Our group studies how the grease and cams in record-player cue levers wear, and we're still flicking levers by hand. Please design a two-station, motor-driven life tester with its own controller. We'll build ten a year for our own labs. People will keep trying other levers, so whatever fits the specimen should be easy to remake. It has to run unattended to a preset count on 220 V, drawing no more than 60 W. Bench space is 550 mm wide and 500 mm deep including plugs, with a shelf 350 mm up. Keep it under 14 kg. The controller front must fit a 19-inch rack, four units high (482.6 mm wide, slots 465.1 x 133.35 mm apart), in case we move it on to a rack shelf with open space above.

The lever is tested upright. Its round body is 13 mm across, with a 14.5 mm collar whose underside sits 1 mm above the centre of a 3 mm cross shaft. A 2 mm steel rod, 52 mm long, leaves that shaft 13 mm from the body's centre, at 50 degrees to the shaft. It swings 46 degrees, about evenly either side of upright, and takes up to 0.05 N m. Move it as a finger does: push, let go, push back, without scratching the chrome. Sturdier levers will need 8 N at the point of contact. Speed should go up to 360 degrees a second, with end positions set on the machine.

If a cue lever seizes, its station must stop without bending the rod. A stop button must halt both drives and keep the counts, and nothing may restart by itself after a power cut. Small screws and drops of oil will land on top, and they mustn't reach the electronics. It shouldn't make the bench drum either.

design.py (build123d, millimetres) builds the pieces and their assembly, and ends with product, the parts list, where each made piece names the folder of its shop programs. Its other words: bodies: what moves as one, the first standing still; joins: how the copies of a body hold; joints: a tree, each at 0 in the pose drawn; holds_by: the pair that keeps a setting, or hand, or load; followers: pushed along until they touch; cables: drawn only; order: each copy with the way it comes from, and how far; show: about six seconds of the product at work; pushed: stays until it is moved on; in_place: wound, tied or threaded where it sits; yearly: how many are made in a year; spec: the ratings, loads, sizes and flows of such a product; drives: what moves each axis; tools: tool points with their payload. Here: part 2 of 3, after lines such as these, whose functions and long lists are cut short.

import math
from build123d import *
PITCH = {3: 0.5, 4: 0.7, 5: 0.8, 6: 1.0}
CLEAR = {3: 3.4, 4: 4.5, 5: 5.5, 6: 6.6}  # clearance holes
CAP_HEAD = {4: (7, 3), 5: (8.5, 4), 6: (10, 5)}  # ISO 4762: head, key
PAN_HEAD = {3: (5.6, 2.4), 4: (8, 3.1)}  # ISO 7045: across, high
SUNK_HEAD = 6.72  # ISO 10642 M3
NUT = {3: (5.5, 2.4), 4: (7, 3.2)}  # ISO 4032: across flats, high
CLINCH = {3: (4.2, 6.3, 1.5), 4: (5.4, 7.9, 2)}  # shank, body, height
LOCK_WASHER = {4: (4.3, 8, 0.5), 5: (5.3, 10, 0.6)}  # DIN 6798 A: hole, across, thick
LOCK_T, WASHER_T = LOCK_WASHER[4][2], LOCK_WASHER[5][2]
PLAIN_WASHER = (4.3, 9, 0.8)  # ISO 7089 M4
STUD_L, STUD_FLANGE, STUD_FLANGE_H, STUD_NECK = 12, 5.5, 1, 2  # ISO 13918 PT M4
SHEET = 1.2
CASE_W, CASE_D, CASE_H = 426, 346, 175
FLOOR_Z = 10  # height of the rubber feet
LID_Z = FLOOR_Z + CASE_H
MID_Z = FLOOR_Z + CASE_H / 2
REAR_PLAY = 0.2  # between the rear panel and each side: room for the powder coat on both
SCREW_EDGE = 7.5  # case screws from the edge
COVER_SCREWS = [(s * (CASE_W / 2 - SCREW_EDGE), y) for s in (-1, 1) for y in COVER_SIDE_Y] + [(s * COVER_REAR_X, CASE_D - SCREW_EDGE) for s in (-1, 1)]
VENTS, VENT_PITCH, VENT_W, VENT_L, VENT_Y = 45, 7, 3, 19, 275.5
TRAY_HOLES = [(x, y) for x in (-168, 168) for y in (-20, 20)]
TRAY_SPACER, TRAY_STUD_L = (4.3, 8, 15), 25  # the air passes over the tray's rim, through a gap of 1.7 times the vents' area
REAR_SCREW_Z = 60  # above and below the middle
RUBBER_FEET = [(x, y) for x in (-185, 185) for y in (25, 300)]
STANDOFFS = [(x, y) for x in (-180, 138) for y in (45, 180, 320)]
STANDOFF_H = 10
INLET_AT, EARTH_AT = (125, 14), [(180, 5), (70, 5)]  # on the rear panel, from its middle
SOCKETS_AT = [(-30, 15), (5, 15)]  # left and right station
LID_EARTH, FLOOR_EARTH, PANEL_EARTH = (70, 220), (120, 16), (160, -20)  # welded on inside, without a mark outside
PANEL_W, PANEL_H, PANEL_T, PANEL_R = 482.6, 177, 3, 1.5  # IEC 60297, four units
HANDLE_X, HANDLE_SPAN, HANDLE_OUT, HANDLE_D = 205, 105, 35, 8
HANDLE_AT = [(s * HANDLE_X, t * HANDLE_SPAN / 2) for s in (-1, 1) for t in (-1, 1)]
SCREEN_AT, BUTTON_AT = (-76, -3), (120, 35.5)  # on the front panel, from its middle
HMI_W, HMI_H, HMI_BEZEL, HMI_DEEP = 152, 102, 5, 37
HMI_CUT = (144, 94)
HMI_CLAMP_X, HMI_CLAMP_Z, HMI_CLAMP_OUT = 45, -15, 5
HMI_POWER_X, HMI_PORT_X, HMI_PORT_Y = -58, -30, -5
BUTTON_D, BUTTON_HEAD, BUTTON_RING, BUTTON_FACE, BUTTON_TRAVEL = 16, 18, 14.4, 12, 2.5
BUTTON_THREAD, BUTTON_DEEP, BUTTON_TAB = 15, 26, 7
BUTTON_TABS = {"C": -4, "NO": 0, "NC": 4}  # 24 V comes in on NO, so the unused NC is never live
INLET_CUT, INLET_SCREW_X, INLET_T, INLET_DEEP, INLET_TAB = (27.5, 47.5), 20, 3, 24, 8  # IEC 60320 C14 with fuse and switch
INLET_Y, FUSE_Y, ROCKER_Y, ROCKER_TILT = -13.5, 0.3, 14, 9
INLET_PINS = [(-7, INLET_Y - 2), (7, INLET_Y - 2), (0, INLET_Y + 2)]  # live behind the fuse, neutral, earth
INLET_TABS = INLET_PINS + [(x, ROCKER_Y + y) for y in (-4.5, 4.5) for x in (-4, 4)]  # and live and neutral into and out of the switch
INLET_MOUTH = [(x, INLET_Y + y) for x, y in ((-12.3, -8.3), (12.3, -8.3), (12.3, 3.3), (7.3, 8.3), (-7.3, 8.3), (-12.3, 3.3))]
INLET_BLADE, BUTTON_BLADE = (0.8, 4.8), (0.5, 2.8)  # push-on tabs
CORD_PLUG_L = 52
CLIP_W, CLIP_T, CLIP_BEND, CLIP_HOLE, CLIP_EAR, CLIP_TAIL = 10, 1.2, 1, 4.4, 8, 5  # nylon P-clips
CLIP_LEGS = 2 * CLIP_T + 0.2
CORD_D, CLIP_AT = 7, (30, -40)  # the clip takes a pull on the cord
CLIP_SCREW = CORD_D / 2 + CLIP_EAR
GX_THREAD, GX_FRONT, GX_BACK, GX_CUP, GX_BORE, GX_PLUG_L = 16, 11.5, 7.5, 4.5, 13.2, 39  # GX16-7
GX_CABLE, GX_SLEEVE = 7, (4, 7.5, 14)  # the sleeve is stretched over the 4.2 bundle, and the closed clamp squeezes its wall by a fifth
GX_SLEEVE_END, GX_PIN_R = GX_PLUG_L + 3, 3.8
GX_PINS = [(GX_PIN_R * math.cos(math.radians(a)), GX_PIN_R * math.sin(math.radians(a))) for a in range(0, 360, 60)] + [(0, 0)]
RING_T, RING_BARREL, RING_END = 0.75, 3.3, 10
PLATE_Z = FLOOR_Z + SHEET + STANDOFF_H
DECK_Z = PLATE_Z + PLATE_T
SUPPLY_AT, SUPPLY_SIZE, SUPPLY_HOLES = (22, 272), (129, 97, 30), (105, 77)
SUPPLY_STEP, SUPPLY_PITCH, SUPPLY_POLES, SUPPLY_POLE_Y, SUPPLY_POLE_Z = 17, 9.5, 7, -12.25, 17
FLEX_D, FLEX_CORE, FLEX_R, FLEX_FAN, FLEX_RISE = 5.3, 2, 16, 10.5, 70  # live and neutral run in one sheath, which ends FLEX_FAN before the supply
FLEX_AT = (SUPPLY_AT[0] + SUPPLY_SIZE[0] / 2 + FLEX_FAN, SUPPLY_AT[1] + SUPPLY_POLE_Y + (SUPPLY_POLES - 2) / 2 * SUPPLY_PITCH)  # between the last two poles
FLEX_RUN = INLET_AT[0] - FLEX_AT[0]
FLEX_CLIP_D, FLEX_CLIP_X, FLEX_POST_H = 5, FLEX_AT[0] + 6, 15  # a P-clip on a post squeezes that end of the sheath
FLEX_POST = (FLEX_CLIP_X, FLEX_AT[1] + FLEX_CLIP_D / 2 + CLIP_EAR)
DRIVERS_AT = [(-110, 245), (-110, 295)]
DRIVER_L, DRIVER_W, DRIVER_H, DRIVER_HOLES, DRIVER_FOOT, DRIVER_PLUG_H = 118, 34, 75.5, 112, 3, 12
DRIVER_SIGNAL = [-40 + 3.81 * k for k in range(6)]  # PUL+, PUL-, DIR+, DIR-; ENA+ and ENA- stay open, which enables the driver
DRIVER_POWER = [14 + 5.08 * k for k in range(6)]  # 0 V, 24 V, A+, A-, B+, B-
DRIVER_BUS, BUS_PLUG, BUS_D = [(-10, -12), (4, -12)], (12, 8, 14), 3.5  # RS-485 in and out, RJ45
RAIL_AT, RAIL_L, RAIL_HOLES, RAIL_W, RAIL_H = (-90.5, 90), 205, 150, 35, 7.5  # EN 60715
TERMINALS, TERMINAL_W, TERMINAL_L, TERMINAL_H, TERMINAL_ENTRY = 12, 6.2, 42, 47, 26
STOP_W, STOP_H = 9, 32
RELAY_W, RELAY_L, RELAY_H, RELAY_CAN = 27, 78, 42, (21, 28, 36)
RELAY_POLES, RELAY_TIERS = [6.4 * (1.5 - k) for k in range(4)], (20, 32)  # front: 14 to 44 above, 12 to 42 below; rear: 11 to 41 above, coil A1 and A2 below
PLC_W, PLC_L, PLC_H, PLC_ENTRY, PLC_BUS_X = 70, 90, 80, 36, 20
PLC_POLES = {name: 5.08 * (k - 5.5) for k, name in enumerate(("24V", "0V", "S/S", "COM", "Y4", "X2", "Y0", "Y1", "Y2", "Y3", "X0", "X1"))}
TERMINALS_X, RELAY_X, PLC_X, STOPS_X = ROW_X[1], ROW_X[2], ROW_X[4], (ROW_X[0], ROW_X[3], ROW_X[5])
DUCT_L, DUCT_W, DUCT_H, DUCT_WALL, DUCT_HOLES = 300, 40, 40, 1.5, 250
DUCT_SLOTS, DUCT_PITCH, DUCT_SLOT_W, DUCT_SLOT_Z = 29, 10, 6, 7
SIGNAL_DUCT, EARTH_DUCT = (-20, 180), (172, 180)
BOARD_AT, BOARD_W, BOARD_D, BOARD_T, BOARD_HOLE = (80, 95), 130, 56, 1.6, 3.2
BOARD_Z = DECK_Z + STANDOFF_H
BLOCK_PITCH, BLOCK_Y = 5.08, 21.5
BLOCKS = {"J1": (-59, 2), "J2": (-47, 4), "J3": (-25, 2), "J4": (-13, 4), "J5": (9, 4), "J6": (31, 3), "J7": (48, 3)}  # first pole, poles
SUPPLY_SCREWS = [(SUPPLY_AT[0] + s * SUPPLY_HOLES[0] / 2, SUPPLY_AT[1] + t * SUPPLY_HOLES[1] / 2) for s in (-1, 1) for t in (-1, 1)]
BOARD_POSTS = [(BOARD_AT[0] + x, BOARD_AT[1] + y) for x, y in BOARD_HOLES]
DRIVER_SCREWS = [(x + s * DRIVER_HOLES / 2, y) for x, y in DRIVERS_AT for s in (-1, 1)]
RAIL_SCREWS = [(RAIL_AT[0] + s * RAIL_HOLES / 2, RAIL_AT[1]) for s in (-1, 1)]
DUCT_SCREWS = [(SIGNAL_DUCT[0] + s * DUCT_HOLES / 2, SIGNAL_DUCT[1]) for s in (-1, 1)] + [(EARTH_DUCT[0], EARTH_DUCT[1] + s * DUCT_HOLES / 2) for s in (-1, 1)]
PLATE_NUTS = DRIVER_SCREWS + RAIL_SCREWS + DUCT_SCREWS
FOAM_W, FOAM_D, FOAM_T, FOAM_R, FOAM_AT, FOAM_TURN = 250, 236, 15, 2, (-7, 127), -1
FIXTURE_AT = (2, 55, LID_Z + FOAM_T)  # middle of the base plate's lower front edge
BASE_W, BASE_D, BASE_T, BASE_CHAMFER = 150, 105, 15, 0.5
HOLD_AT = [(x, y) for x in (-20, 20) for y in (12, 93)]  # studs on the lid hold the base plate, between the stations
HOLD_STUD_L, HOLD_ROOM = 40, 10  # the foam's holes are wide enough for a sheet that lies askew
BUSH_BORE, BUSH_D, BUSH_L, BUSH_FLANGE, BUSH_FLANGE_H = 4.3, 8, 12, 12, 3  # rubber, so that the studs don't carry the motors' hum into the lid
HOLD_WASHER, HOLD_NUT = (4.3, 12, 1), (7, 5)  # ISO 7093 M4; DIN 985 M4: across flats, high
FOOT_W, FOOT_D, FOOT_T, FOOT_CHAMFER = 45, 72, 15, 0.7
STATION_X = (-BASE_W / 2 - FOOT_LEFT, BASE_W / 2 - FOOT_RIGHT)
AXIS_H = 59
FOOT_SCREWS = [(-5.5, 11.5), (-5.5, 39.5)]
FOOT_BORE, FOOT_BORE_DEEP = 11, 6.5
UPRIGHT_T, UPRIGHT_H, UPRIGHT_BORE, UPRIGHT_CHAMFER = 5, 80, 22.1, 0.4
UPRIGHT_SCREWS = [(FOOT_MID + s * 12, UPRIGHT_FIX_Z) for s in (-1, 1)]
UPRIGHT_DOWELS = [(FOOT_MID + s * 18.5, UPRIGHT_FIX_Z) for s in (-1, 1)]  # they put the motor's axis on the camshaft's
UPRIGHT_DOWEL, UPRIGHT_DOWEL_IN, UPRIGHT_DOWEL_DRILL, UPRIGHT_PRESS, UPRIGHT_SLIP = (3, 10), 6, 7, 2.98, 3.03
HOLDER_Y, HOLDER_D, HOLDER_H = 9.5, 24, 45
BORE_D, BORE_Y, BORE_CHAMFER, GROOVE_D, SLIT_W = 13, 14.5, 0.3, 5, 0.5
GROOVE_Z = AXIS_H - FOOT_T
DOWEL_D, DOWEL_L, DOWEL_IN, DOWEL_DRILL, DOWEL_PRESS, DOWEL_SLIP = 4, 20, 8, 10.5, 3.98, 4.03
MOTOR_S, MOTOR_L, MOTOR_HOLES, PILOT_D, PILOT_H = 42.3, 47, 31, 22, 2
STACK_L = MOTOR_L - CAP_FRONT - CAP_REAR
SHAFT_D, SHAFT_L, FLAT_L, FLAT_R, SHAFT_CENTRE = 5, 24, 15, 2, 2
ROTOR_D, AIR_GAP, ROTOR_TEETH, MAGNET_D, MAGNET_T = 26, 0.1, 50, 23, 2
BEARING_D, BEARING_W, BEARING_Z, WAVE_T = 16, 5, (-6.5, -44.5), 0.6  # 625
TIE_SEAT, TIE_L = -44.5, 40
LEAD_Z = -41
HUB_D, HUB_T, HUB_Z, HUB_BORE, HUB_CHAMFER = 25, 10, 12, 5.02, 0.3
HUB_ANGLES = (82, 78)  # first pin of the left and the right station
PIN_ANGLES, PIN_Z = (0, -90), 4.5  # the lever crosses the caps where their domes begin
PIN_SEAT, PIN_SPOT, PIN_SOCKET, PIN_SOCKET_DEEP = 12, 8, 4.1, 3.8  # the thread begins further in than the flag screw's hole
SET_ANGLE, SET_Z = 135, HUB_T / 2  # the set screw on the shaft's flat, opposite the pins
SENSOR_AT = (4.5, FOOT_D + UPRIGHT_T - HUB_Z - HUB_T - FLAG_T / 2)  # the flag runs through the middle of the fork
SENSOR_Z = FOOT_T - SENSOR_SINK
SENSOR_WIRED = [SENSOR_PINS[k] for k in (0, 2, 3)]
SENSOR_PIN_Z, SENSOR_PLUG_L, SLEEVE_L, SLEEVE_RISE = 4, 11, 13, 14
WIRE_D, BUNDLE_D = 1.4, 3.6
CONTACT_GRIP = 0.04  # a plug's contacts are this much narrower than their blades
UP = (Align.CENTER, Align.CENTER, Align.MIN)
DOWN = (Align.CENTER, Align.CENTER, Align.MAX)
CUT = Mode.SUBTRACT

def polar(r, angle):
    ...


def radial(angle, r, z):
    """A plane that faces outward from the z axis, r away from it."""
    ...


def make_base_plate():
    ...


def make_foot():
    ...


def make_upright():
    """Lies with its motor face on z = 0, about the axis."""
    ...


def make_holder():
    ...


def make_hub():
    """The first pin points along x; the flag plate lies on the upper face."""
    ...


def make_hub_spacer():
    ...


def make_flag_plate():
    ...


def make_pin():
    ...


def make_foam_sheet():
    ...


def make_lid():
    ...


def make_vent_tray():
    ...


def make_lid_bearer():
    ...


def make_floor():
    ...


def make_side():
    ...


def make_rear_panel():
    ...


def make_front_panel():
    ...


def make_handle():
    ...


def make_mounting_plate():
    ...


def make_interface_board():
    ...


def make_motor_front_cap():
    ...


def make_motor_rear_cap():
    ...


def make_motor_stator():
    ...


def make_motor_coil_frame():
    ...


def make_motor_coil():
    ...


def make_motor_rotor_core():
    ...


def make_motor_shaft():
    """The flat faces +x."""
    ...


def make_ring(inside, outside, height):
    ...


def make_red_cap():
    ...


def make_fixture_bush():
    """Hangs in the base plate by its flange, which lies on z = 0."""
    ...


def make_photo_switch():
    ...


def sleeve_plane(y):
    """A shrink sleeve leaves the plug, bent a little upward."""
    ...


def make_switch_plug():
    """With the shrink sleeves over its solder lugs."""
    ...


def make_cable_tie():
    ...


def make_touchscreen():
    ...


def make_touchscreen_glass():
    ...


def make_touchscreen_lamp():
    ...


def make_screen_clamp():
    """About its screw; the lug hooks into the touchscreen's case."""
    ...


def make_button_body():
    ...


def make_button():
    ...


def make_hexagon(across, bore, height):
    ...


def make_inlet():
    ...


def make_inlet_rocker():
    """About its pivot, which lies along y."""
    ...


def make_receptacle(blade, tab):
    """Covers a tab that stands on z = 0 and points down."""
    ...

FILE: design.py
def make_cord_connector():
    with BuildPart() as connector:
        with BuildSketch(Plane.XY.offset(INLET_T)):
            Polygon(*INLET_MOUTH, align=None)
            offset(amount=-0.3, kind=Kind.INTERSECTION)
        extrude(amount=-16.5)
        with Locations(*[(x, y, INLET_T) for x, y in INLET_PINS]):
            Box(2 - CONTACT_GRIP, 4, 16.5, align=DOWN, mode=CUT)
        with BuildSketch(Plane.XY.offset(INLET_T)):
            with Locations((0, INLET_Y)):
                RectangleRounded(26, 19, 3)
        extrude(amount=30)
        with Locations((0, INLET_Y, INLET_T + 30)):
            Cone(7, 5, CORD_PLUG_L - INLET_T - 30, align=UP)
        with Locations((0, INLET_Y, INLET_T + 1)):  # moulded on to the cord
            Cylinder(CORD_D / 2, CORD_PLUG_L, align=UP, mode=CUT)
    return connector.part


def make_p_clip(d):
    """Lies on z = 0 with the cord along y and its screw toward x."""
    screw, end = d / 2 + CLIP_EAR, d / 2 + CLIP_EAR + CLIP_TAIL
    loop, bend = (d + CLIP_T) / 2, CLIP_BEND + CLIP_T / 2
    centre, upper = loop + CLIP_T / 2, CLIP_LEGS - CLIP_T / 2
    fall = math.degrees(math.asin((centre - upper - bend) / (loop + bend)))
    knee = polar(loop + bend, fall)[0]
    with BuildPart() as clip:
        with BuildLine(Plane.XZ) as band:
            Line((end, CLIP_T / 2), (0, CLIP_T / 2))
            CenterArc((0, centre), loop, -90, -270 - fall)
            CenterArc((knee, upper + bend), bend, 180 - fall, 90 + fall)
            Line((knee, upper), (end, upper))
        with BuildSketch(Plane((end, 0, CLIP_T / 2), x_dir=(0, 1, 0), z_dir=(-1, 0, 0))):
            Rectangle(CLIP_W, CLIP_T)
        sweep(path=band.line)
        with Locations((screw, 0)):
            Hole(CLIP_HOLE / 2)
        fillet(clip.edges().filter_by(Axis.Z).group_by(Axis.X)[-1], 0.4 * CLIP_W)
    return clip.part


def make_mains_flex():
    """The sheath, from the supply's terminals along x and up to the inlet."""
    with BuildPart() as sheath:
        with BuildLine(Plane.XZ):
            FilletPolyline((0, 0), (FLEX_RUN, 0), (FLEX_RUN, FLEX_RISE), radius=FLEX_R)
        with BuildSketch(Plane.YZ):
            Circle(FLEX_D / 2)
            SlotCenterToCenter(FLEX_CORE, FLEX_CORE, mode=CUT)
        sweep()
    return sheath.part


def make_socket_shell():
    with BuildPart() as shell:
        Cylinder(GX_THREAD / 2, GX_BACK, align=DOWN)
        Cylinder(19 / 2, 2.5, align=DOWN)
        Cylinder(GX_THREAD / 2, GX_FRONT, align=UP)
        chamfer(shell.edges().sort_by(Axis.Z)[-1], 0.4)
        Hole(GX_BORE / 2)
        with Locations((0, GX_BORE / 2, 0)):  # slot for the plug's key
            Box(2.2, 1.2, GX_FRONT, align=UP, mode=CUT)
    return shell.part


def make_socket_insert():
    with BuildPart() as insert:
        with Locations((0, 0, -GX_BACK)):
            Cylinder(GX_BORE / 2, GX_BACK + 1, align=UP)
        with Locations(*[(x, y, -GX_BACK - GX_CUP) for x, y in GX_PINS]):  # pins and solder cups
            Cylinder(0.5, GX_BACK + GX_CUP + GX_FRONT - 2, align=UP)
    return insert.part


def make_plug_body():
    with BuildPart() as body:
        with BuildSketch(Plane.XZ):
            Polygon((0, 0), (6.45, 0), (6.45, 10.7), (7.15, 10.7), (7.15, 12), (6.45, 12), (6.45, 14.2), (8.5, 14.2), (8.5, GX_PLUG_L - 11),
                    (5.5, GX_PLUG_L - 8), (5.5, GX_PLUG_L), (0, GX_PLUG_L), align=None)
        revolve(axis=Axis.Z)
        with Locations((0, 6.25, 0)):  # key
            Box(1.8, 0.9, 10.5, align=UP)
        with Locations((0, 0, GX_PLUG_L - 3.5)):  # cable clamp
            Box(17, 5, 5)
        with Locations(*[Plane((s * 6.7, 2.5, GX_PLUG_L - 3.5), z_dir=(0, 1, 0)) for s in (-1, 1)]):  # its two screws
            Cylinder(1.7, 1.4, align=UP)
        with Locations((0, 0, 14.2)):
            Cylinder(GX_CABLE / 2, GX_PLUG_L, align=UP, mode=CUT)
        with Locations(*GX_PINS):
            Cylinder(0.53, 10.5, align=UP, mode=CUT)
    return body.part


def make_plug_ring():
    with BuildPart() as ring:
        with BuildSketch(Plane.XY.offset(3.5)):
            Circle(19 / 2)
            with PolarLocations(19 / 2, 30):
                Rectangle(0.7, 0.8, mode=CUT)
        extrude(amount=10.6)
        Cylinder(GX_THREAD / 2, 12.1, align=UP, mode=CUT)
        Hole(6.55)
    return ring.part


def make_supply():
    length, width, height = SUPPLY_SIZE
    block = length / 2 - SUPPLY_STEP / 2
    with BuildPart() as supply:
        with Locations((-SUPPLY_STEP / 2, 0)):
            Box(length - SUPPLY_STEP, width, height, align=UP)
        Box(length, width, 4, align=UP)
        with Locations((block - 1, SUPPLY_POLE_Y)):
            Box(SUPPLY_STEP - 2, SUPPLY_POLES * SUPPLY_PITCH, SUPPLY_POLE_Z, align=UP)
            with GridLocations(0, SUPPLY_PITCH, 1, SUPPLY_POLES + 1):
                Box(SUPPLY_STEP - 2, 1.5, height - 5, align=UP)
        with Locations((block, SUPPLY_POLE_Y, SUPPLY_POLE_Z)), GridLocations(0, SUPPLY_PITCH, 1, SUPPLY_POLES):
            Cylinder(3.3, 2.5, align=UP)
        with Locations((-SUPPLY_STEP / 2, 0, height)), GridLocations(8, 8, 12, 10):
            Cylinder(2.5, 1, align=DOWN, mode=CUT)
        with GridLocations(*SUPPLY_HOLES, 2, 2):
            Cylinder(3 / 2, 3, align=UP, mode=CUT)
    return supply.part


def make_supply_cover():
    with BuildPart() as cover:
        with Locations((SUPPLY_SIZE[0] / 2 - SUPPLY_STEP / 2, SUPPLY_POLE_Y, SUPPLY_SIZE[2] - 5)):
            Box(SUPPLY_STEP, SUPPLY_POLES * SUPPLY_PITCH + 1.5, 1.2, align=UP)
    return cover.part


def bus_plug():
    """What stands out of an RJ45 jack."""
    with BuildPart() as plug:
        Box(*BUS_PLUG, align=UP)
        with Locations((0, 0, BUS_PLUG[2])):
            Hole(2.2, 6)
    return plug.part


def make_driver():
    with BuildPart() as driver:
        Box(DRIVER_L, DRIVER_W, DRIVER_FOOT, align=UP)
        Box(DRIVER_HOLES - 10, DRIVER_W, DRIVER_H, align=UP)
        with Locations((0, DRIVER_W / 2, DRIVER_FOOT)), GridLocations(7, 0, 13, 1):  # cooling fins
            Box(4.5, 16, DRIVER_H, align=UP, mode=CUT)
        with Locations((-3, -3, DRIVER_H)):  # address switches
            Box(21, 6, 3, align=UP)
        with Locations(*[(x, y, DRIVER_H) for x, y in DRIVER_BUS]):
            add(bus_plug())
        with GridLocations(DRIVER_HOLES, 0, 2, 1):
            Hole(CLEAR[4] / 2)
    return driver.part


def make_driver_plug(poles):
    pitch = poles[1] - poles[0]
    with BuildPart() as plug:
        with Locations(((poles[0] + poles[-1]) / 2, 0, DRIVER_H)):
            Box(len(poles) * pitch, 12, DRIVER_PLUG_H, align=UP)
        with Locations(*[(x, 0, DRIVER_H + DRIVER_PLUG_H) for x in poles]):
            Cylinder(1.3, 6, align=DOWN, mode=CUT)
        with Locations(*[Plane((x, -6, DRIVER_H + 7), z_dir=(0, 1, 0)) for x in poles]):
            Cylinder(1.4, 2, align=UP, mode=CUT)
    return plug.part


def make_rail():
    half = RAIL_W / 2
    with BuildPart() as rail:
        with BuildSketch(Plane.YZ):
            Polygon((0, 0), (half - 4, 0), (half - 4, RAIL_H - 1), (half, RAIL_H - 1), (half, RAIL_H), (half - 5, RAIL_H), (half - 5, 1), (0, 1), align=None)
            mirror(about=Plane.YZ)
        extrude(amount=RAIL_L / 2, both=True)
        with GridLocations(RAIL_HOLES, 0, 2, 1):
            Hole(CLEAR[4] / 2)
    return rail.part


def rail_foot(length, height):
    """The section of a unit that hooks under the rail's lips."""
    with BuildSketch() as section:
        with Locations((0, RAIL_H - 3)):
            Rectangle(length, height - RAIL_H + 3, align=(Align.CENTER, Align.MIN))
        with Locations((0, RAIL_H)):
            Rectangle(RAIL_W, 1, align=(Align.CENTER, Align.MAX), mode=CUT)
            Rectangle(RAIL_W - 1.5, 3, align=(Align.CENTER, Align.MAX), mode=CUT)
    return section.sketch


def make_terminal():
    with BuildPart() as terminal:
        extrude(Plane.YZ * rail_foot(TERMINAL_L, TERMINAL_H), amount=TERMINAL_W / 2, both=True)
        chamfer(terminal.edges().group_by(Axis.Z)[-1].filter_by(Axis.X), 8)
        with Locations(*[Plane((0, s * TERMINAL_L / 2, TERMINAL_ENTRY), z_dir=(0, -s, 0)) for s in (-1, 1)]):
            Cylinder(1.8, 8, align=UP, mode=CUT)
        with Locations((0, 0, TERMINAL_H)), GridLocations(0, 9, 1, 3):  # two clamp screws and the bridge's shaft
            Cylinder(2, 8, align=DOWN, mode=CUT)
    return terminal.part


def make_bridge():
    with BuildPart() as bridge:
        Box(TERMINALS / 2 * TERMINAL_W - 2, 4.5, 2.5, align=UP)
        with GridLocations(TERMINAL_W, 0, TERMINALS // 2, 1):
            Cylinder(2, 7.5, align=DOWN)
    return bridge.part


def make_end_stop():
    with BuildPart() as stop:
        extrude(Plane.YZ * rail_foot(TERMINAL_L, STOP_H), amount=STOP_W / 2, both=True)
        chamfer(stop.edges().group_by(Axis.Z)[-1].filter_by(Axis.X), 8)
        with Locations((0, 0, STOP_H)):  # the screw that clamps it to the rail
            Cylinder(2.8, 8, align=DOWN, mode=CUT)
    return stop.part


def make_relay():
    """The socket with the relay plugged in; commons and coil toward +y."""
    entries = [(x, -1, z) for x in RELAY_POLES for z in RELAY_TIERS] + [(x, 1, RELAY_TIERS[1]) for x in RELAY_POLES] + [(RELAY_POLES[k], 1, RELAY_TIERS[0]) for k in (0, -1)]
    with BuildPart() as relay:
        extrude(Plane.YZ * rail_foot(RELAY_L, RELAY_H), amount=RELAY_W / 2, both=True)
        with Locations((0, 0, RELAY_H)):
            Box(*RELAY_CAN, align=UP)
        with Locations(*[Plane((x, s * RELAY_L / 2, z), z_dir=(0, -s, 0)) for x, s, z in entries]):
            Cylinder(1.5, 8, align=UP, mode=CUT)
        with Locations(*[(x, s * (RELAY_L / 2 + 10 - 0.75 * z), RELAY_H) for x, s, z in entries]):  # clamp screws
            Cylinder(2, 4, align=DOWN, mode=CUT)
    return relay.part


def make_plc():
    with BuildPart() as plc:
        extrude(Plane.YZ * rail_foot(PLC_L, PLC_H), amount=PLC_W / 2, both=True)
        with Locations((0, 0, PLC_ENTRY + 8)), GridLocations(0, PLC_L, 1, 2):  # terminal ledges
            Box(PLC_W, 24, PLC_H, align=UP, mode=CUT)
        with Locations(*[(x, s * (PLC_L / 2 - 5), PLC_ENTRY + 8) for x in PLC_POLES.values() for s in (-1, 1)]):
            Cylinder(1.9, 2, align=DOWN, mode=CUT)
        with Locations(*[Plane((x, s * PLC_L / 2, PLC_ENTRY), z_dir=(0, -s, 0)) for x in PLC_POLES.values() for s in (-1, 1)]):
            Cylinder(1.5, 7, align=UP, mode=CUT)
        with Locations((0, 0, PLC_H)):  # serial plug
            Cylinder(6, 14, align=UP)
        with Locations((0, 0, PLC_H + 14)):
            Cylinder(2.2, 6, align=DOWN, mode=CUT)
        with Locations((PLC_BUS_X, 0, PLC_H)):
            add(bus_plug())
    return plc.part


def make_duct():
    with BuildPart() as duct:
        Box(DUCT_L, DUCT_W, DUCT_H, align=UP)
        with Locations((0, 0, DUCT_WALL)):
            Box(DUCT_L, DUCT_W - 2 * DUCT_WALL, DUCT_H, align=UP, mode=CUT)
        with Locations((0, 0, DUCT_H - 2.5)), GridLocations(0, DUCT_W, 1, 2):  # grooves for the cover
            Box(DUCT_L, 1, 1.5, mode=CUT)
        with Locations((0, 0, DUCT_SLOT_Z)), GridLocations(DUCT_PITCH, 0, DUCT_SLOTS, 1):
            Box(DUCT_SLOT_W, DUCT_W, DUCT_H, align=UP, mode=CUT)
        with GridLocations(DUCT_HOLES, 0, 2, 1):
            Hole(CLEAR[4] / 2)
    return duct.part


def make_duct_cover():
    with BuildPart() as cover:
        with BuildSketch(Plane.YZ):
            with Locations((0, DUCT_H - 1)):
                Rectangle(DUCT_W + 2, 4.4)
            with Locations((0, DUCT_H)):
                Rectangle(DUCT_W, 1.8, align=(Align.CENTER, Align.MAX), mode=CUT)
                Rectangle(DUCT_W - 0.9, 4, align=(Align.CENTER, Align.MAX), mode=CUT)
        extrude(amount=DUCT_L / 2, both=True)
    return cover.part


def make_rubber_foot():
    with BuildPart() as foot:
        Cone(17 / 2, 20 / 2, FLOOR_Z, align=DOWN)
        fillet(foot.edges().group_by(Axis.Z)[0], 1.1)
        Hole(4.3 / 2)
        with Locations((0, 0, -2.8)):
            Cylinder(9 / 2, FLOOR_Z, align=DOWN, mode=CUT)
    return foot.part


def make_ring_terminal(m):
    with BuildPart() as ring:
        with BuildSketch():
            Circle(m / 2 + 2)
            Rectangle(7, 2.8, align=(Align.MIN, Align.CENTER))
            Circle(m / 2 + 0.15, mode=CUT)
        extrude(amount=RING_T)
        with BuildSketch(Plane.YZ.offset(6.2)):
            with Locations((0, RING_BARREL / 2)):
                Circle(RING_BARREL / 2)
                Circle(RING_BARREL / 2 - RING_T + 0.1, mode=CUT)
        extrude(amount=RING_END)
    return ring.part


# ================================================================ standard fasteners
def make_cap_screw(m, length):
    head, key = CAP_HEAD[m]
    with BuildPart() as screw:
        Cylinder(head / 2, m, align=UP)
        Cylinder(m / 2, length, align=DOWN)
        chamfer([screw.edges().sort_by(Axis.Z)[k] for k in (0, -1)], m / 10)
        with BuildSketch(Plane.XY.offset(m)):
            RegularPolygon(key / 2, 6, major_radius=False)
        extrude(amount=-0.55 * m, mode=CUT)
    return screw.part


def make_pan_screw(m, length):
    head, high = PAN_HEAD[m]
    with BuildPart() as screw:
        Cylinder(head / 2, high, align=UP)
        fillet(screw.edges().sort_by(Axis.Z)[-1], 0.6 * high)
        Cylinder(m / 2, length, align=DOWN)
        chamfer(screw.edges().sort_by(Axis.Z)[0], m / 10)
        with Locations((0, 0, high)):
            Box(m, m / 4, high / 2, align=DOWN, mode=CUT)
            Box(m / 4, m, high / 2, align=DOWN, mode=CUT)
    return screw.part


def make_sunk_screw(length):
    with BuildPart() as screw:
        Cone(3 / 2, SUNK_HEAD / 2, (SUNK_HEAD - 3) / 2, align=DOWN)
        Cylinder(3 / 2, length, align=DOWN)
        with BuildSketch():
            RegularPolygon(1, 6, major_radius=False)
        extrude(amount=-1.3, mode=CUT)
    return screw.part


def make_set_screw(m, length):
    with BuildPart() as screw:
        Cylinder(m / 2, length, align=DOWN)
        chamfer(screw.edges().sort_by(Axis.Z)[0], 0.12 * m)
        with BuildSketch():
            RegularPolygon(m / 4, 6, major_radius=False)
        extrude(amount=-2.3, mode=CUT)
    return screw.part


def make_rod(d, length):
    with BuildPart() as rod:
        Cylinder(d / 2, length, align=UP)
        chamfer(rod.edges().filter_by(GeomType.CIRCLE), d / 10)
    return rod.part


def make_weld_stud(length):
    with BuildPart() as stud:
        Cylinder(STUD_FLANGE / 2, STUD_FLANGE_H, align=UP)
        Cylinder(4 / 2 - PITCH[4] / 3, STUD_NECK, align=UP)
        with Locations((0, 0, STUD_NECK)):
            Cylinder(4 / 2, length - STUD_NECK, align=UP)
        chamfer(stud.edges().sort_by(Axis.Z)[-1], 0.4)
    return stud.part


def make_lock_washer(m):
    hole, across, thick = LOCK_WASHER[m]
    with BuildPart() as washer:
        with BuildSketch():
            Circle(across / 2)
            Circle(hole / 2, mode=CUT)
            with PolarLocations(across / 2, 11):  # the teeth bite through the coat
                Rectangle(1.8, 0.4, mode=CUT)
        extrude(amount=thick)
    return washer.part


def make_clinch_nut(m):
    shank, body, high = CLINCH[m]
    with BuildPart() as nut:
        Cylinder(body / 2, high, align=UP)
        Cylinder(shank / 2, 0.9, align=DOWN)
        Hole(m / 2)
    return nut.part


# ================================================================ where things stand
def facing(at, way):
    return Plane(at, z_dir=way).location


def point(place, x=0, y=0, z=0):
    return (place * Pos(x, y, z)).position


FLIP = Rot(180, 0, 0)
STATIONS = [Pos(FIXTURE_AT) * Pos(x, 0, BASE_T) for x in STATION_X]
HOLD_SEATS = [Pos(FIXTURE_AT) * Pos(x, y, BASE_T) for x, y in HOLD_AT]
MOTORS = [s * Pos(0, FOOT_D + UPRIGHT_T, AXIS_H) * Rot(90, 0, 0) for s in STATIONS]
HUBS = [m * Pos(0, 0, HUB_Z) * Rot(0, 0, a) for m, a in zip(MOTORS, HUB_ANGLES)]
ROTORS = [m * Rot(0, 0, a + SET_ANGLE) for m, a in zip(MOTORS, HUB_ANGLES)]
PINS = [h * radial(a, PIN_SEAT, PIN_Z).location for h in HUBS for a in PIN_ANGLES]
HOLDERS = [s * Pos(0, HOLDER_Y, FOOT_T) for s in STATIONS]
SENSORS = [s * Pos(*SENSOR_AT, SENSOR_Z) for s in STATIONS]
SPECIMEN = HOLDERS[0] * Pos(0, BORE_Y, GROOVE_Z)
FRONT = Pos(0, 0, MID_Z) * Rot(90, 0, 0)
REAR = Pos(0, CASE_D, MID_Z) * Rot(90, 0, 0)
SCREEN = FRONT * Pos(*SCREEN_AT, PANEL_T)
BUTTON = FRONT * Pos(*BUTTON_AT, PANEL_T)
CLAMPS = [SCREEN * Rot(0, 0, a) * Pos(s * HMI_CLAMP_X, HMI_CUT[1] / 2 - 0.5 + HMI_CLAMP_OUT, HMI_CLAMP_Z) for a in (0, 180) for s in (-1, 1)]
INLET = REAR * Pos(*INLET_AT) * Rot(0, 180, 0)
ROCKER = INLET * Pos(0, ROCKER_Y, INLET_T - 1)
REAR_SCREWS = [facing((s * CASE_W / 2, CASE_D - SCREW_EDGE, MID_Z + t * REAR_SCREW_Z), (s, 0, 0)) for s in (-1, 1) for t in (-1, 1)]
CLIP = REAR * Pos(*CLIP_AT) * Rot(0, 180, 0) * Rot(0, 0, 90)
SOCKETS = [REAR * Pos(*at, SHEET) * Rot(0, 180, 0) for at in SOCKETS_AT]
STUDS = [REAR * Pos(*at, SHEET) for at in EARTH_AT] + [Pos(*LID_EARTH, LID_Z - SHEET) * FLIP, Pos(*FLOOR_EARTH, FLOOR_Z + SHEET), FRONT * Pos(*PANEL_EARTH) * FLIP]
RING_TURNS = [(180,), (270, 90, 315, 225, 180), (90,), (0,), (90,)]  # the inlet's earth; the bonds to supply, lid, front panel, floor and 0 V; on lid, floor and front panel
WASHER_SEATS = [stud * Pos(0, 0, STUD_FLANGE_H) for stud in STUDS]
RINGS = [seat * Pos(0, 0, PLAIN_WASHER[2] + k * RING_T) * Rot(0, 0, a) for seat, turns in zip(WASHER_SEATS, RING_TURNS) for k, a in enumerate(turns)]
LOCK_SEATS = [seat * Pos(0, 0, PLAIN_WASHER[2] + len(turns) * RING_T) for seat, turns in zip(WASHER_SEATS, RING_TURNS)]
HANDLE_SEATS = [FRONT * Pos(x, y, -SHEET * (2 if y > 0 else 1)) * FLIP for x, y in HANDLE_AT]  # 3 N m, which the aluminium under the handles bears
TRAY_STUDS = [Pos(x, VENT_Y + y, LID_Z - SHEET) * FLIP for x, y in TRAY_HOLES]
TRAY_DROP = STUD_FLANGE_H + TRAY_SPACER[2] + SHEET
SUPPLY = Pos(*SUPPLY_AT, DECK_Z)
FLEX = Pos(*FLEX_AT, DECK_Z + FLEX_POST_H + CLIP_T + FLEX_CLIP_D / 2)
DRIVERS = [Pos(*at, DECK_Z) for at in DRIVERS_AT]
TERMINAL_ROW = [Pos(TERMINALS_X + (k - (TERMINALS - 1) / 2) * TERMINAL_W, RAIL_AT[1], DECK_Z) for k in range(TERMINALS)]  # six 24 V, six 0 V
BRIDGES = [TERMINAL_ROW[k] * Pos((TERMINALS / 2 - 1) * TERMINAL_W / 2, 0, TERMINAL_H) for k in (0, TERMINALS // 2)]
RELAY = Pos(RELAY_X, RAIL_AT[1], DECK_Z)
PLC = Pos(PLC_X, RAIL_AT[1], DECK_Z)
BOARD = Pos(*BOARD_AT, BOARD_Z)
DUCTS = [Pos(*SIGNAL_DUCT, DECK_Z), Pos(*EARTH_DUCT, DECK_Z) * Rot(0, 0, 90)]

# ================================================================ loose leads, from the fixture's origin
SENSOR_RUNS = [
    [(-91, 54, 33), (-98, 60, 37), (-99, 76, 40), (-93, 115, 40), (-76, 160, 40), (-54, 184, 40), (-35, 202, 38), (-19, 214, 36), (-4, 223, 30), (10, 238, 14), (8, 262, -3), (-14, 286, -9)],
    [(13, 51, 33), (3, 45, 34), (-4, 49, 35), (-7, 60, 36), (-10, 78, 37), (-7, 89, 37), (0, 102, 35), (4, 120, 33), (9, 151, 30), (13, 170, 27), (8, 202, 19), (-5, 244, 6), (-3, 286, -9)]]
MOTOR_RUNS = [
    [(-51, 120, 42), (-40, 122, 37), (-29, 127, 34), (-16, 150, 28), (-11, 176, 24), (-16, 199, 20), (-31, 213, 14), (-32, 229, 10), (-25, 248, 3), (-21, 272, -4), (-22, 288, -9)],
    [(51, 121, 42), (50, 134, 30), (46, 165, 16), (38, 210, 4), (24, 255, -5), (8, 286, -9)]]
TIES = [(SENSOR_RUNS[0], (1, 6)), (SENSOR_RUNS[1], (0, 3, 5, 7, 8)), (MOTOR_RUNS[0], (1, 3, 5, 7, 9)), (MOTOR_RUNS[1], (2, 4))]


def course(points):
    """Points of a loose run, each with the way that the run takes there."""
    spots = [Vector(FIXTURE_AT) + Vector(p) for p in points]
    steps = [(b - a).normalized() for a, b in zip(spots, spots[1:])]
    return [(p, (a + b).normalized()) for p, a, b in zip(spots, steps[:1] + steps, steps + steps[-1:])]


def cable(d, finish, through):
    return {"d": d, "finish": finish, "through": [["frame", [round(v, 2) for v in p], [round(v, 3) for v in way]] for p, way in through]}


def strand(finish, start, run, socket, k, count):
    """One wire of a twisted bundle: from its part, over the lid's rear edge and into its station's plug."""
    plug = point(socket, z=GX_PLUG_L + 1)
    edge = Vector(plug.X + (4 if count == 3 else -4), CASE_D + 10, LID_Z + 2)
    middle = [(p + way * d, way) for p, way in course(run) for d in (-1.5, 1.5)]
    middle += [(edge, Vector(0, 1, -0.5).normalized()), (plug + Vector(0, 22, 25), Vector(0, 0.1, -1).normalized())]
    twisted = []
    for n, (p, way) in enumerate(middle):
        across = way.cross(Vector(1, 0, 0) if abs(way.Z) > 0.9 else Vector(0, 0, 1)).normalized()
        u, v = polar((BUNDLE_D - WIRE_D) / 2, 360 * k / count + 35 * (n // 2))
        twisted.append((p + across * u + across.cross(way) * v, way))
    x, y = GX_PINS[k + (4 if count == 3 else 0)]
    packed = [(WIRE_D, GX_SLEEVE_END + 2), (WIRE_D, GX_SLEEVE_END - GX_SLEEVE[2]), (GX_PIN_R / 2, 16)]  # six round one, through the sleeve
    return cable(WIRE_D, finish, start + twisted + [(point(socket, x * r / GX_PIN_R, y * r / GX_PIN_R, z), Vector(0, -1, 0)) for r, z in packed])


def laid(d, corners):
    """The way of a laid wire: straight from corner to corner, with bends of a little over three diameters."""
    spots = [Vector(c) for c in corners]
    through = [(spots[0], (spots[1] - spots[0]).normalized())]
    for a, b, c in zip(spots, spots[1:], spots[2:]):
        come, go = (b - a).normalized(), (c - b).normalized()
        back = min(3.4 * d * math.tan(math.radians(come.get_angle(go)) / 2), 0.49 * (b - a).length, 0.49 * (c - b).length)
        if back > 0.2:
            through += [(b - come * back, come), (b + go * back, go)]
    return through + [(spots[-1], (spots[-1] - spots[-2]).normalized())]


def wire(d, finish, corners):
    return cable(d, finish, laid(d, corners))


def slot_near(along, middle):
    return middle + DUCT_PITCH * max(-(DUCT_SLOTS // 2), min(DUCT_SLOTS // 2, round((along - middle) / DUCT_PITCH)))


def ducted(d, finish, lane, one, other):
    """A wire between two terminals by way of the signal duct; each end is a list of corners that leads toward the duct."""
    y, z = SIGNAL_DUCT[1] + 3 * (lane % 7 - 3), DECK_Z + 13 + 3 * (lane % 6)
    ends = []
    for corners in (one, other):
        last = Vector(corners[-1])
        x, side = slot_near(last.X, SIGNAL_DUCT[0]), math.copysign(1, last.Y - y)
        mouth = SIGNAL_DUCT[1] + side * (DUCT_W / 2 + (12 if last.Z > DECK_Z + 2 * DUCT_H else 6))
        ends.append([*corners, (x, mouth, z), (x, y, z)])
    straight_across = ends[0][-1] == ends[1][-1]
    return wire(d, finish, ends[0] + ends[1][::-1][straight_across:])


def at_terminal(k, side=1):
    return [point(TERMINAL_ROW[k], 0, side * (TERMINAL_L / 2 + out), TERMINAL_ENTRY) for out in (-6, 8)]


def at_plc(pole):
    return [point(PLC, PLC_POLES[pole], PLC_L / 2 + out, PLC_ENTRY) for out in (-5, 5)]


def at_relay(k, tier, side=1, twin=0):
    """Two wires in one clamp share a twin ferrule, at twin = -1 and 1."""
    return [point(RELAY, RELAY_POLES[k] + twin * WIRE_D / 2, side * (RELAY_L / 2 + out), RELAY_TIERS[tier]) for out in (-6, 8)]


def at_board(block, k):
    return [point(BOARD, BLOCKS[block][0] + k * BLOCK_PITCH, BLOCK_Y + out, BOARD_T + 3.5) for out in (1, 14)]


def at_driver(n, x, over=True):
    top = point(DRIVERS[n], x, 0, DRIVER_H + DRIVER_PLUG_H)
    rise = top + Vector(0, 0, 14 + 8 * n)
    return [top - Vector(0, 0, 5), rise] + [Vector(rise.X, SIGNAL_DUCT[1] + DUCT_W / 2 + 12, rise.Z)] * over

def at_socket(n, k, over=True):
    cup = point(SOCKETS[n], *GX_PINS[k], -GX_BACK - GX_CUP)
    return [cup, Vector(cup.X, SIGNAL_DUCT[1] + DUCT_W / 2 + 12, cup.Z) if over else cup - Vector(0, 14 + 2 * k, 0)]


def at_supply(k, out):
    """Poles from the front: two 24 V, two 0 V, earth, neutral, live."""
    y = SUPPLY_POLE_Y + (k - SUPPLY_POLES // 2) * SUPPLY_PITCH
    return [point(SUPPLY, SUPPLY_SIZE[0] / 2 + x, y, SUPPLY_POLE_Z + 1.2) for x in (-5, out)]


def at_inlet(k, out):
    return [point(INLET, *INLET_TABS[k], -INLET_DEEP - INLET_TAB - z) for z in (0, out)]


def at_ring(place, out=10):
    return [point(place, x, 0, RING_BARREL / 2) for x in (8, 6 + RING_END + out)]


def at_button(tab):
    start = point(BUTTON, BUTTON_TABS[tab], 0, -BUTTON_DEEP - BUTTON_TAB)
    return [start, Vector(start.X, SIGNAL_DUCT[1] - DUCT_W / 2 - 12, start.Z)]


def in_front(d, finish, lane, one, other):
    """A wire between two terminals that face the front."""
    y = RAIL_AT[1] - RELAY_L / 2 - 6 - 2 * lane
    return wire(d, finish, [one[0], *[Vector(end[0].X, y, end[0].Z) for end in (one, other)], other[0]])


def bus(one, other):
    """The RS-485 lead between two jacks, over the other wires."""
    ends = [jack + Vector(0, 0, BUS_PLUG[2] - 5) for jack in (one, other)]
    return wire(BUS_D, "grey plastic", [ends[0], *[Vector(end.X, end.Y, DECK_Z + PLC_H + 38) for end in ends], ends[1]])


def flex_core(finish, tab, pole, side):
    """From the inlet's switch down through the sheath to the supply."""
    y, switched, feed = side * FLEX_CORE / 2, at_inlet(tab, 0)[0], at_supply(pole, 0.5)
    top = point(FLEX, FLEX_RUN, y, FLEX_RISE)
    bend = [(point(FLEX, FLEX_RUN - FLEX_R + c * FLEX_R, y, FLEX_R - s * FLEX_R), Vector(-s, 0, -c)) for c, s in (polar(1, a) for a in range(0, 91, 15))]
    above = laid(FLEX_CORE, [switched, Vector(switched.X, top.Y, switched.Z), top + Vector(0, 0, 2), top - Vector(0, 0, 5)])
    return cable(FLEX_CORE, finish, above + bend + laid(FLEX_CORE, [point(FLEX, 4, y), point(FLEX, -1.5, y), *feed[::-1]]))


RED, BLACK, BLUE, BROWN, EARTH, YELLOW, ORANGE, WHITE = (f"{c} plastic" for c in ("#b3261e", "black", "#26358c", "#6b3a1e", "#7fae2a", "#d8b93a", "#c8641e", "white"))
PHASES, SENSOR_LEADS = (RED, BLUE, ORANGE, WHITE), (RED, BLACK, BLACK)
CORD_RUN = [(-22, 480, 12), (-30, 540, 3.5), (-115, 610, 3.5), (-125, 690, 3.5), (-53, 784, 3.5), (36, 813, 3.5), (140, 820, 3.5), (243, 806, 3.5), (315, 780, 3.5), (338, 715, 3.5), (332, 645, 3.5), (317, 585, 3.5)]


def loose_leads():
    leads = []
    for n, socket in enumerate(SOCKETS):
        for k, finish in enumerate(PHASES):
            start = [(point(MOTORS[n], (k - 1.5) * 1.5, -MOTOR_S / 2 + y, LEAD_Z), Vector(0, 0, -1)) for y in (1.5, -2)]
            leads.append(strand(finish, start, MOTOR_RUNS[n], socket, k, len(PHASES)))
        for k, finish in enumerate(SENSOR_LEADS):
            start = [(point(SENSORS[n] * sleeve_plane(SENSOR_WIRED[k]).location, z=z), sleeve_plane(0).z_dir) for z in (1.5, SLEEVE_L)]
            leads.append(strand(finish, start, SENSOR_RUNS[n], socket, k, len(SENSOR_LEADS)))
    cord = course([Vector(p) - Vector(FIXTURE_AT) for p in CORD_RUN])
    cord = [(p, Vector(way.X, way.Y, 0).normalized() if p.Z < 4 else way) for p, way in cord]
    plugged = [(point(INLET, 0, INLET_Y, z), Vector(0, 1, 0)) for z in (INLET_T + 1, CORD_PLUG_L + 2)]
    clipped = [(point(CLIP, 0, y, CORD_D / 2 + CLIP_T), Vector(-1, 0, 0)) for y in (CLIP_W, -CLIP_W)]
    loop = [(plugged[1][0] + Vector(-28, 28, -10), Vector(-1, 0, -0.3).normalized()), (clipped[0][0] + Vector(30, 38, 14), Vector(0, -1, -0.4).normalized())]
    away = [(clipped[1][0] + Vector(-34, 36, -10), Vector(0, 1, -0.4).normalized())]
    return leads + [cable(CORD_D, "black rubber", plugged + loop + clipped + away + cord)]


def mains_wires():
    main, to_supply, to_lid, to_panel, to_floor, to_zero, lid, floor, panel = (at_ring(ring) for ring in RINGS)
    earth_in = at_inlet(2, 24.5)
    slack = [to_lid[1] + Vector(*step) for step in ((20, -30, 5), (30, -230, -10), (0, -250, 25))] + [lid[1] + Vector(0, -50, 0)]  # lets the lid be laid beside the case
    floor_run = [Vector(to_floor[1].X, CASE_D - 7, DECK_Z + 10), *[Vector(EARTH_DUCT[0] - 10, y, DECK_Z + 10) for y in (CASE_D - 7, FLOOR_EARTH[1])]]
    panel_run = [Vector(EARTH_DUCT[0] - 5, y, DECK_Z + 16) for y in (CASE_D - 7, panel[1].Y + 18)]
    wires = []
    for k, (finish, pole, side) in enumerate(((BROWN, 6, 1), (BLUE, 5, -1))):
        wires += [wire(2, finish, at_inlet(k, 19) + at_inlet(3 + k, 19)[::-1]), flex_core(finish, 5 + k, pole, side)]
    for ring, pole in ((to_supply, 4), (to_zero, 3)):
        wires.append(wire(2, EARTH, ring + [ring[1] + Vector(0, -40, 0), at_supply(pole, 10)[1] + Vector(0, 0, 32)] + at_supply(pole, 10)[::-1]))
    return wires + [
        wire(2, EARTH, earth_in + [Vector(main[1].X, earth_in[1].Y, main[1].Z)] + main[::-1]),
        wire(2, EARTH, to_lid + slack + lid[::-1]),
        wire(2, EARTH, to_panel + panel_run + panel[::-1]),
        wire(2, EARTH, to_floor + floor_run + floor[::-1])]


def low_voltage_wires():
    half, runs = TERMINALS // 2, []
    for pole, (finish, power, common) in enumerate(((RED, "24V", "S/S"), (BLACK, "0V", "COM"))):
        feed = at_supply(2 * pole, 8 + 6 * pole)
        loads = [feed + [Vector(feed[1].X, SUPPLY_AT[1] - SUPPLY_SIZE[1] / 2 - 4, feed[1].Z)], at_plc(power), at_plc(common), at_board("J1", pole)]
        loads += [at_driver(n, DRIVER_POWER[0]) for n in (0, 1) if pole]
        runs += [(1.8, finish, at_terminal(pole * half + k), load) for k, load in enumerate(loads)]
    runs += [(1.8, RED, at_relay(n, 1), at_driver(n, DRIVER_POWER[1])) for n in (0, 1)]
    runs += [(WIRE_D, RED, at_terminal(half - 1), at_button("NO")), (WIRE_D, ORANGE, at_button("C"), at_relay(0, 0))]
    runs += [(WIRE_D, WHITE, at_relay(2, 1), at_plc("X2")), (WIRE_D, YELLOW, at_relay(3, 0, twin=1), at_plc("Y4"))]
    runs += [(WIRE_D, YELLOW, at_plc(f"Y{k}"), at_board("J2", k)) for k in range(4)]
    runs += [(WIRE_D, WHITE, at_plc(f"X{k}"), at_board("J3", k)) for k in range(2)]
    for n in (0, 1):
        runs += [(WIRE_D, finish, at_board(f"J{4 + n}", k), at_driver(n, DRIVER_SIGNAL[k])) for k, finish in enumerate((RED, YELLOW, RED, ORANGE))]
        runs += [(WIRE_D, finish, at_board(f"J{6 + n}", k), at_socket(n, 4 + k)) for k, finish in enumerate(SENSOR_LEADS)]
    wires = [ducted(d, finish, lane, one, other) for lane, (d, finish, one, other) in enumerate(runs)]
    for n in (0, 1):
        wires += [wire(1.6, finish, at_driver(n, DRIVER_POWER[2 + k], False) + at_socket(n, k, False)[::-1]) for k, finish in enumerate(PHASES)]
    for k, finish, x in ((half - 1, RED, -2.5), (half, BLACK, 2.5)):
        wires.append(wire(1.6, finish, at_terminal(k, -1)[:1] + [at_terminal(k, -1)[1] + Vector(0, 2, 0)] + [point(SCREEN, HMI_POWER_X + x, HMI_PORT_Y, -HMI_DEEP - z) for z in (16, 5)]))
    for pole, (d, finish, k) in enumerate(((1.8, RED, 2), (1.8, RED, 3), (WIRE_D, BLACK, half + 2), (WIRE_D, BLACK, half + 3))):
        wires.append(in_front(d, finish, 3 - pole, at_terminal(k, -1), at_relay(pole, 1, -1)))
    wires.append(wire(WIRE_D, YELLOW, at_relay(3, 1) + at_relay(3, 0, twin=-1)[::-1]))  # the relay holds itself
    jacks = [point(PLC, PLC_BUS_X, 0, PLC_H)] + [point(place, x, y, DRIVER_H) for place in DRIVERS for x, y in DRIVER_BUS]
    wires += [bus(*jacks[0:2]), bus(*jacks[2:4])]
    port = [point(SCREEN, HMI_PORT_X, HMI_PORT_Y, -HMI_DEEP - z) for z in (7, 24)]
    return wires + [wire(3.5, "grey plastic", port + [Vector(port[1].X, port[1].Y, DECK_Z + PLC_H + 45), point(PLC, z=PLC_H + 45), point(PLC, z=PLC_H + 9)])]


if __name__ == "__main__":
    foot, upright, holder, hub, flag, pin, red_cap = make_foot(), make_upright(), make_holder(), make_hub(), make_flag_plate(), make_pin(), make_red_cap()
    side, handle, spacer, upright_dowel = make_side(), make_handle(), make_hub_spacer(), make_rod(*UPRIGHT_DOWEL)
    front_cap, rear_cap, stator, coil_frame, coil = make_motor_front_cap(), make_motor_rear_cap(), make_motor_stator(), make_motor_coil_frame(), make_motor_coil()
    shaft, core, magnet = make_motor_shaft(), make_motor_rotor_core(), make_ring(SHAFT_D, MAGNET_D, MAGNET_T)
    inner_ring, outer_ring, wave = make_ring(SHAFT_D, 8.5, BEARING_W), make_ring(8.6, BEARING_D, BEARING_W), make_ring(12, BEARING_D - 0.3, WAVE_T)
    photo_switch, switch_plug, tie = make_photo_switch(), make_switch_plug(), make_cable_tie()
    shell, insert, plug_body, plug_ring, socket_nut = make_socket_shell(), make_socket_insert(), make_plug_body(), make_plug_ring(), make_hexagon(18, GX_THREAD, 2)
    driver, signal_plug, power_plug = make_driver(), make_driver_plug(DRIVER_SIGNAL), make_driver_plug(DRIVER_POWER)
    terminal, bridge, end_stop, duct, duct_cover = make_terminal(), make_bridge(), make_end_stop(), make_duct(), make_duct_cover()
    screen_clamp, rubber_foot, ring, lock_washer = make_screen_clamp(), make_rubber_foot(), make_ring_terminal(4), make_lock_washer(4)
    cap = {size: make_cap_screw(*size) for size in ((6, 20), (5, 16), (4, 16), (4, 20))}
    pan = {size: make_pan_screw(*size) for size in ((3, 4), (3, 5), (3, 6), (3, 8), (3, 12), (3, TIE_L), (4, 6), (4, 8), (4, 20))}
    nut = {m: make_hexagon(NUT[m][0], m, NUT[m][1]) for m in NUT}
    post = {m: make_hexagon(NUT[m][0], m, STANDOFF_H) for m in NUT}
    clinch = {m: make_clinch_nut(m) for m in CLINCH}
    hub_screw, lock_screw, dowel, stud, washer = make_set_screw(4, 8), make_set_screw(3, 8), make_rod(DOWEL_D, DOWEL_L), make_weld_stud(STUD_L), make_lock_washer(5)
    sunk_screw, plug_sleeve, plain_washer = make_sunk_screw(8), make_ring(*GX_SLEEVE), make_ring(*PLAIN_WASHER)
    tray_stud, tray_spacer = make_weld_stud(TRAY_STUD_L), make_ring(*TRAY_SPACER)
    hold_stud, bush, hold_washer, hold_nut = make_weld_stud(HOLD_STUD_L), make_fixture_bush(), make_ring(*HOLD_WASHER), make_hexagon(HOLD_NUT[0], 4, HOLD_NUT[1])
    inlet_receptacle, button_receptacle = make_receptacle(INLET_BLADE, INLET_TAB), make_receptacle(BUTTON_BLADE, BUTTON_TAB)
    corners = GridLocations(MOTOR_HOLES, MOTOR_HOLES, 2, 2).locations
    core_t = (STACK_L - MAGNET_T) / 2

    assembly = Compound(children=[
        Pos(0, 0, FLOOR_Z) * make_floor(),  # Floor-1
        Pos(0, 0, LID_Z) * Rot(0, 180, 0) * make_lid(),  # Lid-1
        Pos(0, VENT_Y, LID_Z - SHEET - TRAY_DROP) * make_vent_tray(),  # Vent tray-1
        *[place * tray_stud for place in TRAY_STUDS],  # Tray stud
        *[place * Pos(0, 0, STUD_FLANGE_H) * tray_spacer for place in TRAY_STUDS],  # Tray spacer
        *[place * Pos(0, 0, TRAY_DROP) * lock_washer for place in TRAY_STUDS],  # Tray lock washer
        *[place * Pos(0, 0, TRAY_DROP + LOCK_T) * nut[4] for place in TRAY_STUDS],  # Tray nut
        *[Plane((s * CASE_W / 2, 0, MID_Z), (0, 1, 0), (-s, 0, 0)).location * side for s in (-1, 1)],  # Side
        REAR * make_rear_panel(),  # Rear panel-1
        FRONT * make_front_panel(),  # Front panel-1
        FRONT * Pos(0, 0, -SHEET) * Rot(0, 180, 0) * make_lid_bearer(),  # Lid bearer-1
        *[FRONT * Pos(s * HANDLE_X, 0, PANEL_T) * handle for s in (-1, 1)],  # Handle
        *[seat * washer for seat in HANDLE_SEATS],  # Handle washer
        *[seat * Pos(0, 0, WASHER_T) * cap[5, 16] for seat in HANDLE_SEATS],  # Handle screw
        *[Pos(*at, LID_Z) * pan[3, 6] for at in COVER_SCREWS],  # Lid screw
        *[Pos(*at, FLOOR_Z) * FLIP * pan[3, 6] for at in COVER_SCREWS],  # Floor screw
        *[place * pan[3, 6] for place in REAR_SCREWS],  # Rear screw
        *[Pos(*at, LID_Z - 2 * SHEET) * FLIP * clinch[3] for at in COVER_SCREWS],  # Lid nut
        *[Pos(*at, FLOOR_Z + 2 * SHEET) * clinch[3] for at in COVER_SCREWS],  # Floor nut
        *[place * Pos(0, 0, -2 * SHEET - REAR_PLAY) * FLIP * clinch[3] for place in REAR_SCREWS],  # Rear nut
        *[Pos(*at, FLOOR_Z) * rubber_foot for at in RUBBER_FEET],  # Rubber foot
        *[Pos(*at, FLOOR_Z - 2.8) * FLIP * pan[4, 8] for at in RUBBER_FEET],  # Rubber foot screw
        *[Pos(*at, FLOOR_Z + SHEET) * clinch[4] for at in RUBBER_FEET],  # Rubber foot nut
        *[Pos(*at, FLOOR_Z + SHEET) * post[4] for at in STANDOFFS],  # Standoff
        *[Pos(*at, FLOOR_Z) * FLIP * pan[4, 6] for at in STANDOFFS],  # Standoff screw
        Pos(0, 0, PLATE_Z) * make_mounting_plate(),  # Mounting plate-1
        *[Pos(*at, PLATE_Z) * FLIP * clinch[4] for at in PLATE_NUTS],  # Plate nut
        *[Pos(*at, DECK_Z) * pan[4, 6] for at in STANDOFFS],  # Plate screw
        SUPPLY * make_supply(),  # Power supply-1
        SUPPLY * make_supply_cover(),  # Supply terminal cover-1
        *[Pos(*at, PLATE_Z) * FLIP * pan[3, 4] for at in SUPPLY_SCREWS],  # Supply screw
        FLEX * make_mains_flex(),  # Mains flex-1
        Pos(*FLEX_POST, DECK_Z) * make_hexagon(NUT[4][0], 4, FLEX_POST_H),  # Flex post-1
        Pos(*FLEX_POST, PLATE_Z) * FLIP * pan[4, 8],  # Flex post screw-1
        Pos(FLEX_CLIP_X, FLEX_AT[1], DECK_Z + FLEX_POST_H) * Rot(0, 0, 90) * make_p_clip(FLEX_CLIP_D),  # Flex clip-1
        Pos(*FLEX_POST, DECK_Z + FLEX_POST_H + CLIP_LEGS) * plain_washer,  # Flex clip washer-1
        Pos(*FLEX_POST, DECK_Z + FLEX_POST_H + CLIP_LEGS + PLAIN_WASHER[2]) * pan[4, 8],  # Flex clip screw-1
        *[place * driver for place in DRIVERS],  # Stepper driver
        *[place * signal_plug for place in DRIVERS],  # Driver signal plug
        *[place * power_plug for place in DRIVERS],  # Driver power plug
        *[Pos(*at, DECK_Z + DRIVER_FOOT) * pan[4, 8] for at in DRIVER_SCREWS],  # Driver screw
        Pos(*RAIL_AT, DECK_Z) * make_rail(),  # Rail-1
        *[Pos(*at, DECK_Z + 1) * pan[4, 6] for at in RAIL_SCREWS],  # Rail screw
        *[place * terminal for place in TERMINAL_ROW],  # Terminal
        *[place * bridge for place in BRIDGES],  # Terminal bridge
        *[Pos(x, RAIL_AT[1], DECK_Z) * end_stop for x in STOPS_X],  # End stop
        RELAY * make_relay(),  # Drive relay-1
        PLC * make_plc(),  # PLC-1
        *[place * duct for place in DUCTS],  # Duct
        *[place * duct_cover for place in DUCTS],  # Duct cover
        *[Pos(*at, DECK_Z + DUCT_WALL) * pan[4, 6] for at in DUCT_SCREWS],  # Duct screw
        BOARD * make_interface_board(),  # Interface board-1
        *[Pos(*at, DECK_Z) * post[3] for at in BOARD_POSTS],  # Board standoff
        *[Pos(*at, PLATE_Z) * FLIP * pan[3, 6] for at in BOARD_POSTS],  # Board standoff screw
        *[Pos(*at, BOARD_Z + BOARD_T) * pan[3, 6] for at in BOARD_POSTS],  # Board screw
        SCREEN * make_touchscreen(),  # Touchscreen-1
        SCREEN * make_touchscreen_glass(),  # Touchscreen glass-1
        SCREEN * make_touchscreen_lamp(),  # Touchscreen lamp-1
        *[place * screen_clamp for place in CLAMPS],  # Screen clamp
        *[place * Pos(0, 0, -HMI_CLAMP_Z - PANEL_T - 20) * FLIP * pan[4, 20] for place in CLAMPS],  # Screen clamp screw
        BUTTON * make_button_body(),  # Button body-1
        BUTTON * make_button(),  # Button-1
        BUTTON * Pos(0, 0, -PANEL_T - 3) * make_hexagon(BUTTON_HEAD, BUTTON_D, 3),  # Button nut-1
        INLET * make_inlet(),  # Mains inlet-1
        ROCKER * Rot(0, ROCKER_TILT, 0) * make_inlet_rocker(),  # Mains rocker-1
        *[INLET * Pos(s * INLET_SCREW_X, 0, INLET_T) * sunk_screw for s in (-1, 1)],  # Inlet screw
        *[INLET * Pos(s * INLET_SCREW_X, 0, -SHEET) * FLIP * nut[3] for s in (-1, 1)],  # Inlet nut
        *[INLET * Pos(*at, -INLET_DEEP) * inlet_receptacle for at in INLET_TABS],  # Inlet receptacle
        *[BUTTON * Pos(BUTTON_TABS[tab], 0, -BUTTON_DEEP) * button_receptacle for tab in ("C", "NO")],  # Button receptacle
        INLET * make_cord_connector(),  # Cord connector-1
        CLIP * make_p_clip(CORD_D),  # Cord clip-1
        CLIP * Pos(CLIP_SCREW, 0, -SHEET) * FLIP * clinch[4],  # Cord clip nut-1
        CLIP * Pos(CLIP_SCREW, 0, CLIP_LEGS) * plain_washer,  # Cord clip washer-1
        CLIP * Pos(CLIP_SCREW, 0, CLIP_LEGS + PLAIN_WASHER[2]) * pan[4, 8],  # Cord clip screw-1
        *[place * stud for place in STUDS[:-1]],  # Earth stud
        STUDS[-1] * stud,  # Panel earth stud-1
        *[seat * plain_washer for seat in WASHER_SEATS],  # Earth washer
        *[place * ring for place in RINGS[:-1]],  # Earth ring terminal
        RINGS[-1] * ring,  # Panel ring terminal-1
        *[seat * lock_washer for seat in LOCK_SEATS],  # Earth lock washer
        *[seat * Pos(0, 0, LOCK_T) * nut[4] for seat in LOCK_SEATS],  # Earth nut
        *[place * shell for place in SOCKETS],  # Socket shell
        *[place * insert for place in SOCKETS],  # Socket insert
        *[place * Pos(0, 0, SHEET) * socket_nut for place in SOCKETS],  # Socket nut
        *[place * Pos(0, 0, 1) * plug_body for place in SOCKETS],  # Plug body
        *[place * Pos(0, 0, 1) * plug_ring for place in SOCKETS],  # Plug ring
        *[place * Pos(0, 0, GX_SLEEVE_END - GX_SLEEVE[2]) * plug_sleeve for place in SOCKETS],  # Plug sleeve

        Pos(*FOAM_AT, LID_Z) * Rot(0, 0, FOAM_TURN) * make_foam_sheet(),  # Foam sheet-1
        Pos(FIXTURE_AT) * make_base_plate(),  # Base plate-1
        *[place * Pos(0, 0, -BASE_T - FOAM_T) * hold_stud for place in HOLD_SEATS],  # Fixture stud
        *[place * bush for place in HOLD_SEATS],  # Fixture bush
        *[place * Pos(0, 0, BUSH_FLANGE_H) * hold_washer for place in HOLD_SEATS],  # Fixture washer
        *[place * Pos(0, 0, BUSH_FLANGE_H + HOLD_WASHER[2]) * hold_nut for place in HOLD_SEATS],  # Fixture nut
        *[place * foot for place in STATIONS],  # Foot
        *[place * Pos(*at, FOOT_T - FOOT_BORE_DEEP) * cap[6, 20] for place in STATIONS for at in FOOT_SCREWS],  # Foot screw
        *[place * upright for place in MOTORS],  # Upright
        *[place * Pos(x, z - AXIS_H) * FLIP * cap[5, 16] for place in MOTORS for x, z in UPRIGHT_SCREWS],  # Upright screw
        *[place * facing((x, FOOT_D - UPRIGHT_DOWEL_IN, z), (0, 1, 0)) * upright_dowel for place in STATIONS for x, z in UPRIGHT_DOWELS],  # Upright dowel
        *[place * holder for place in HOLDERS],  # Holder
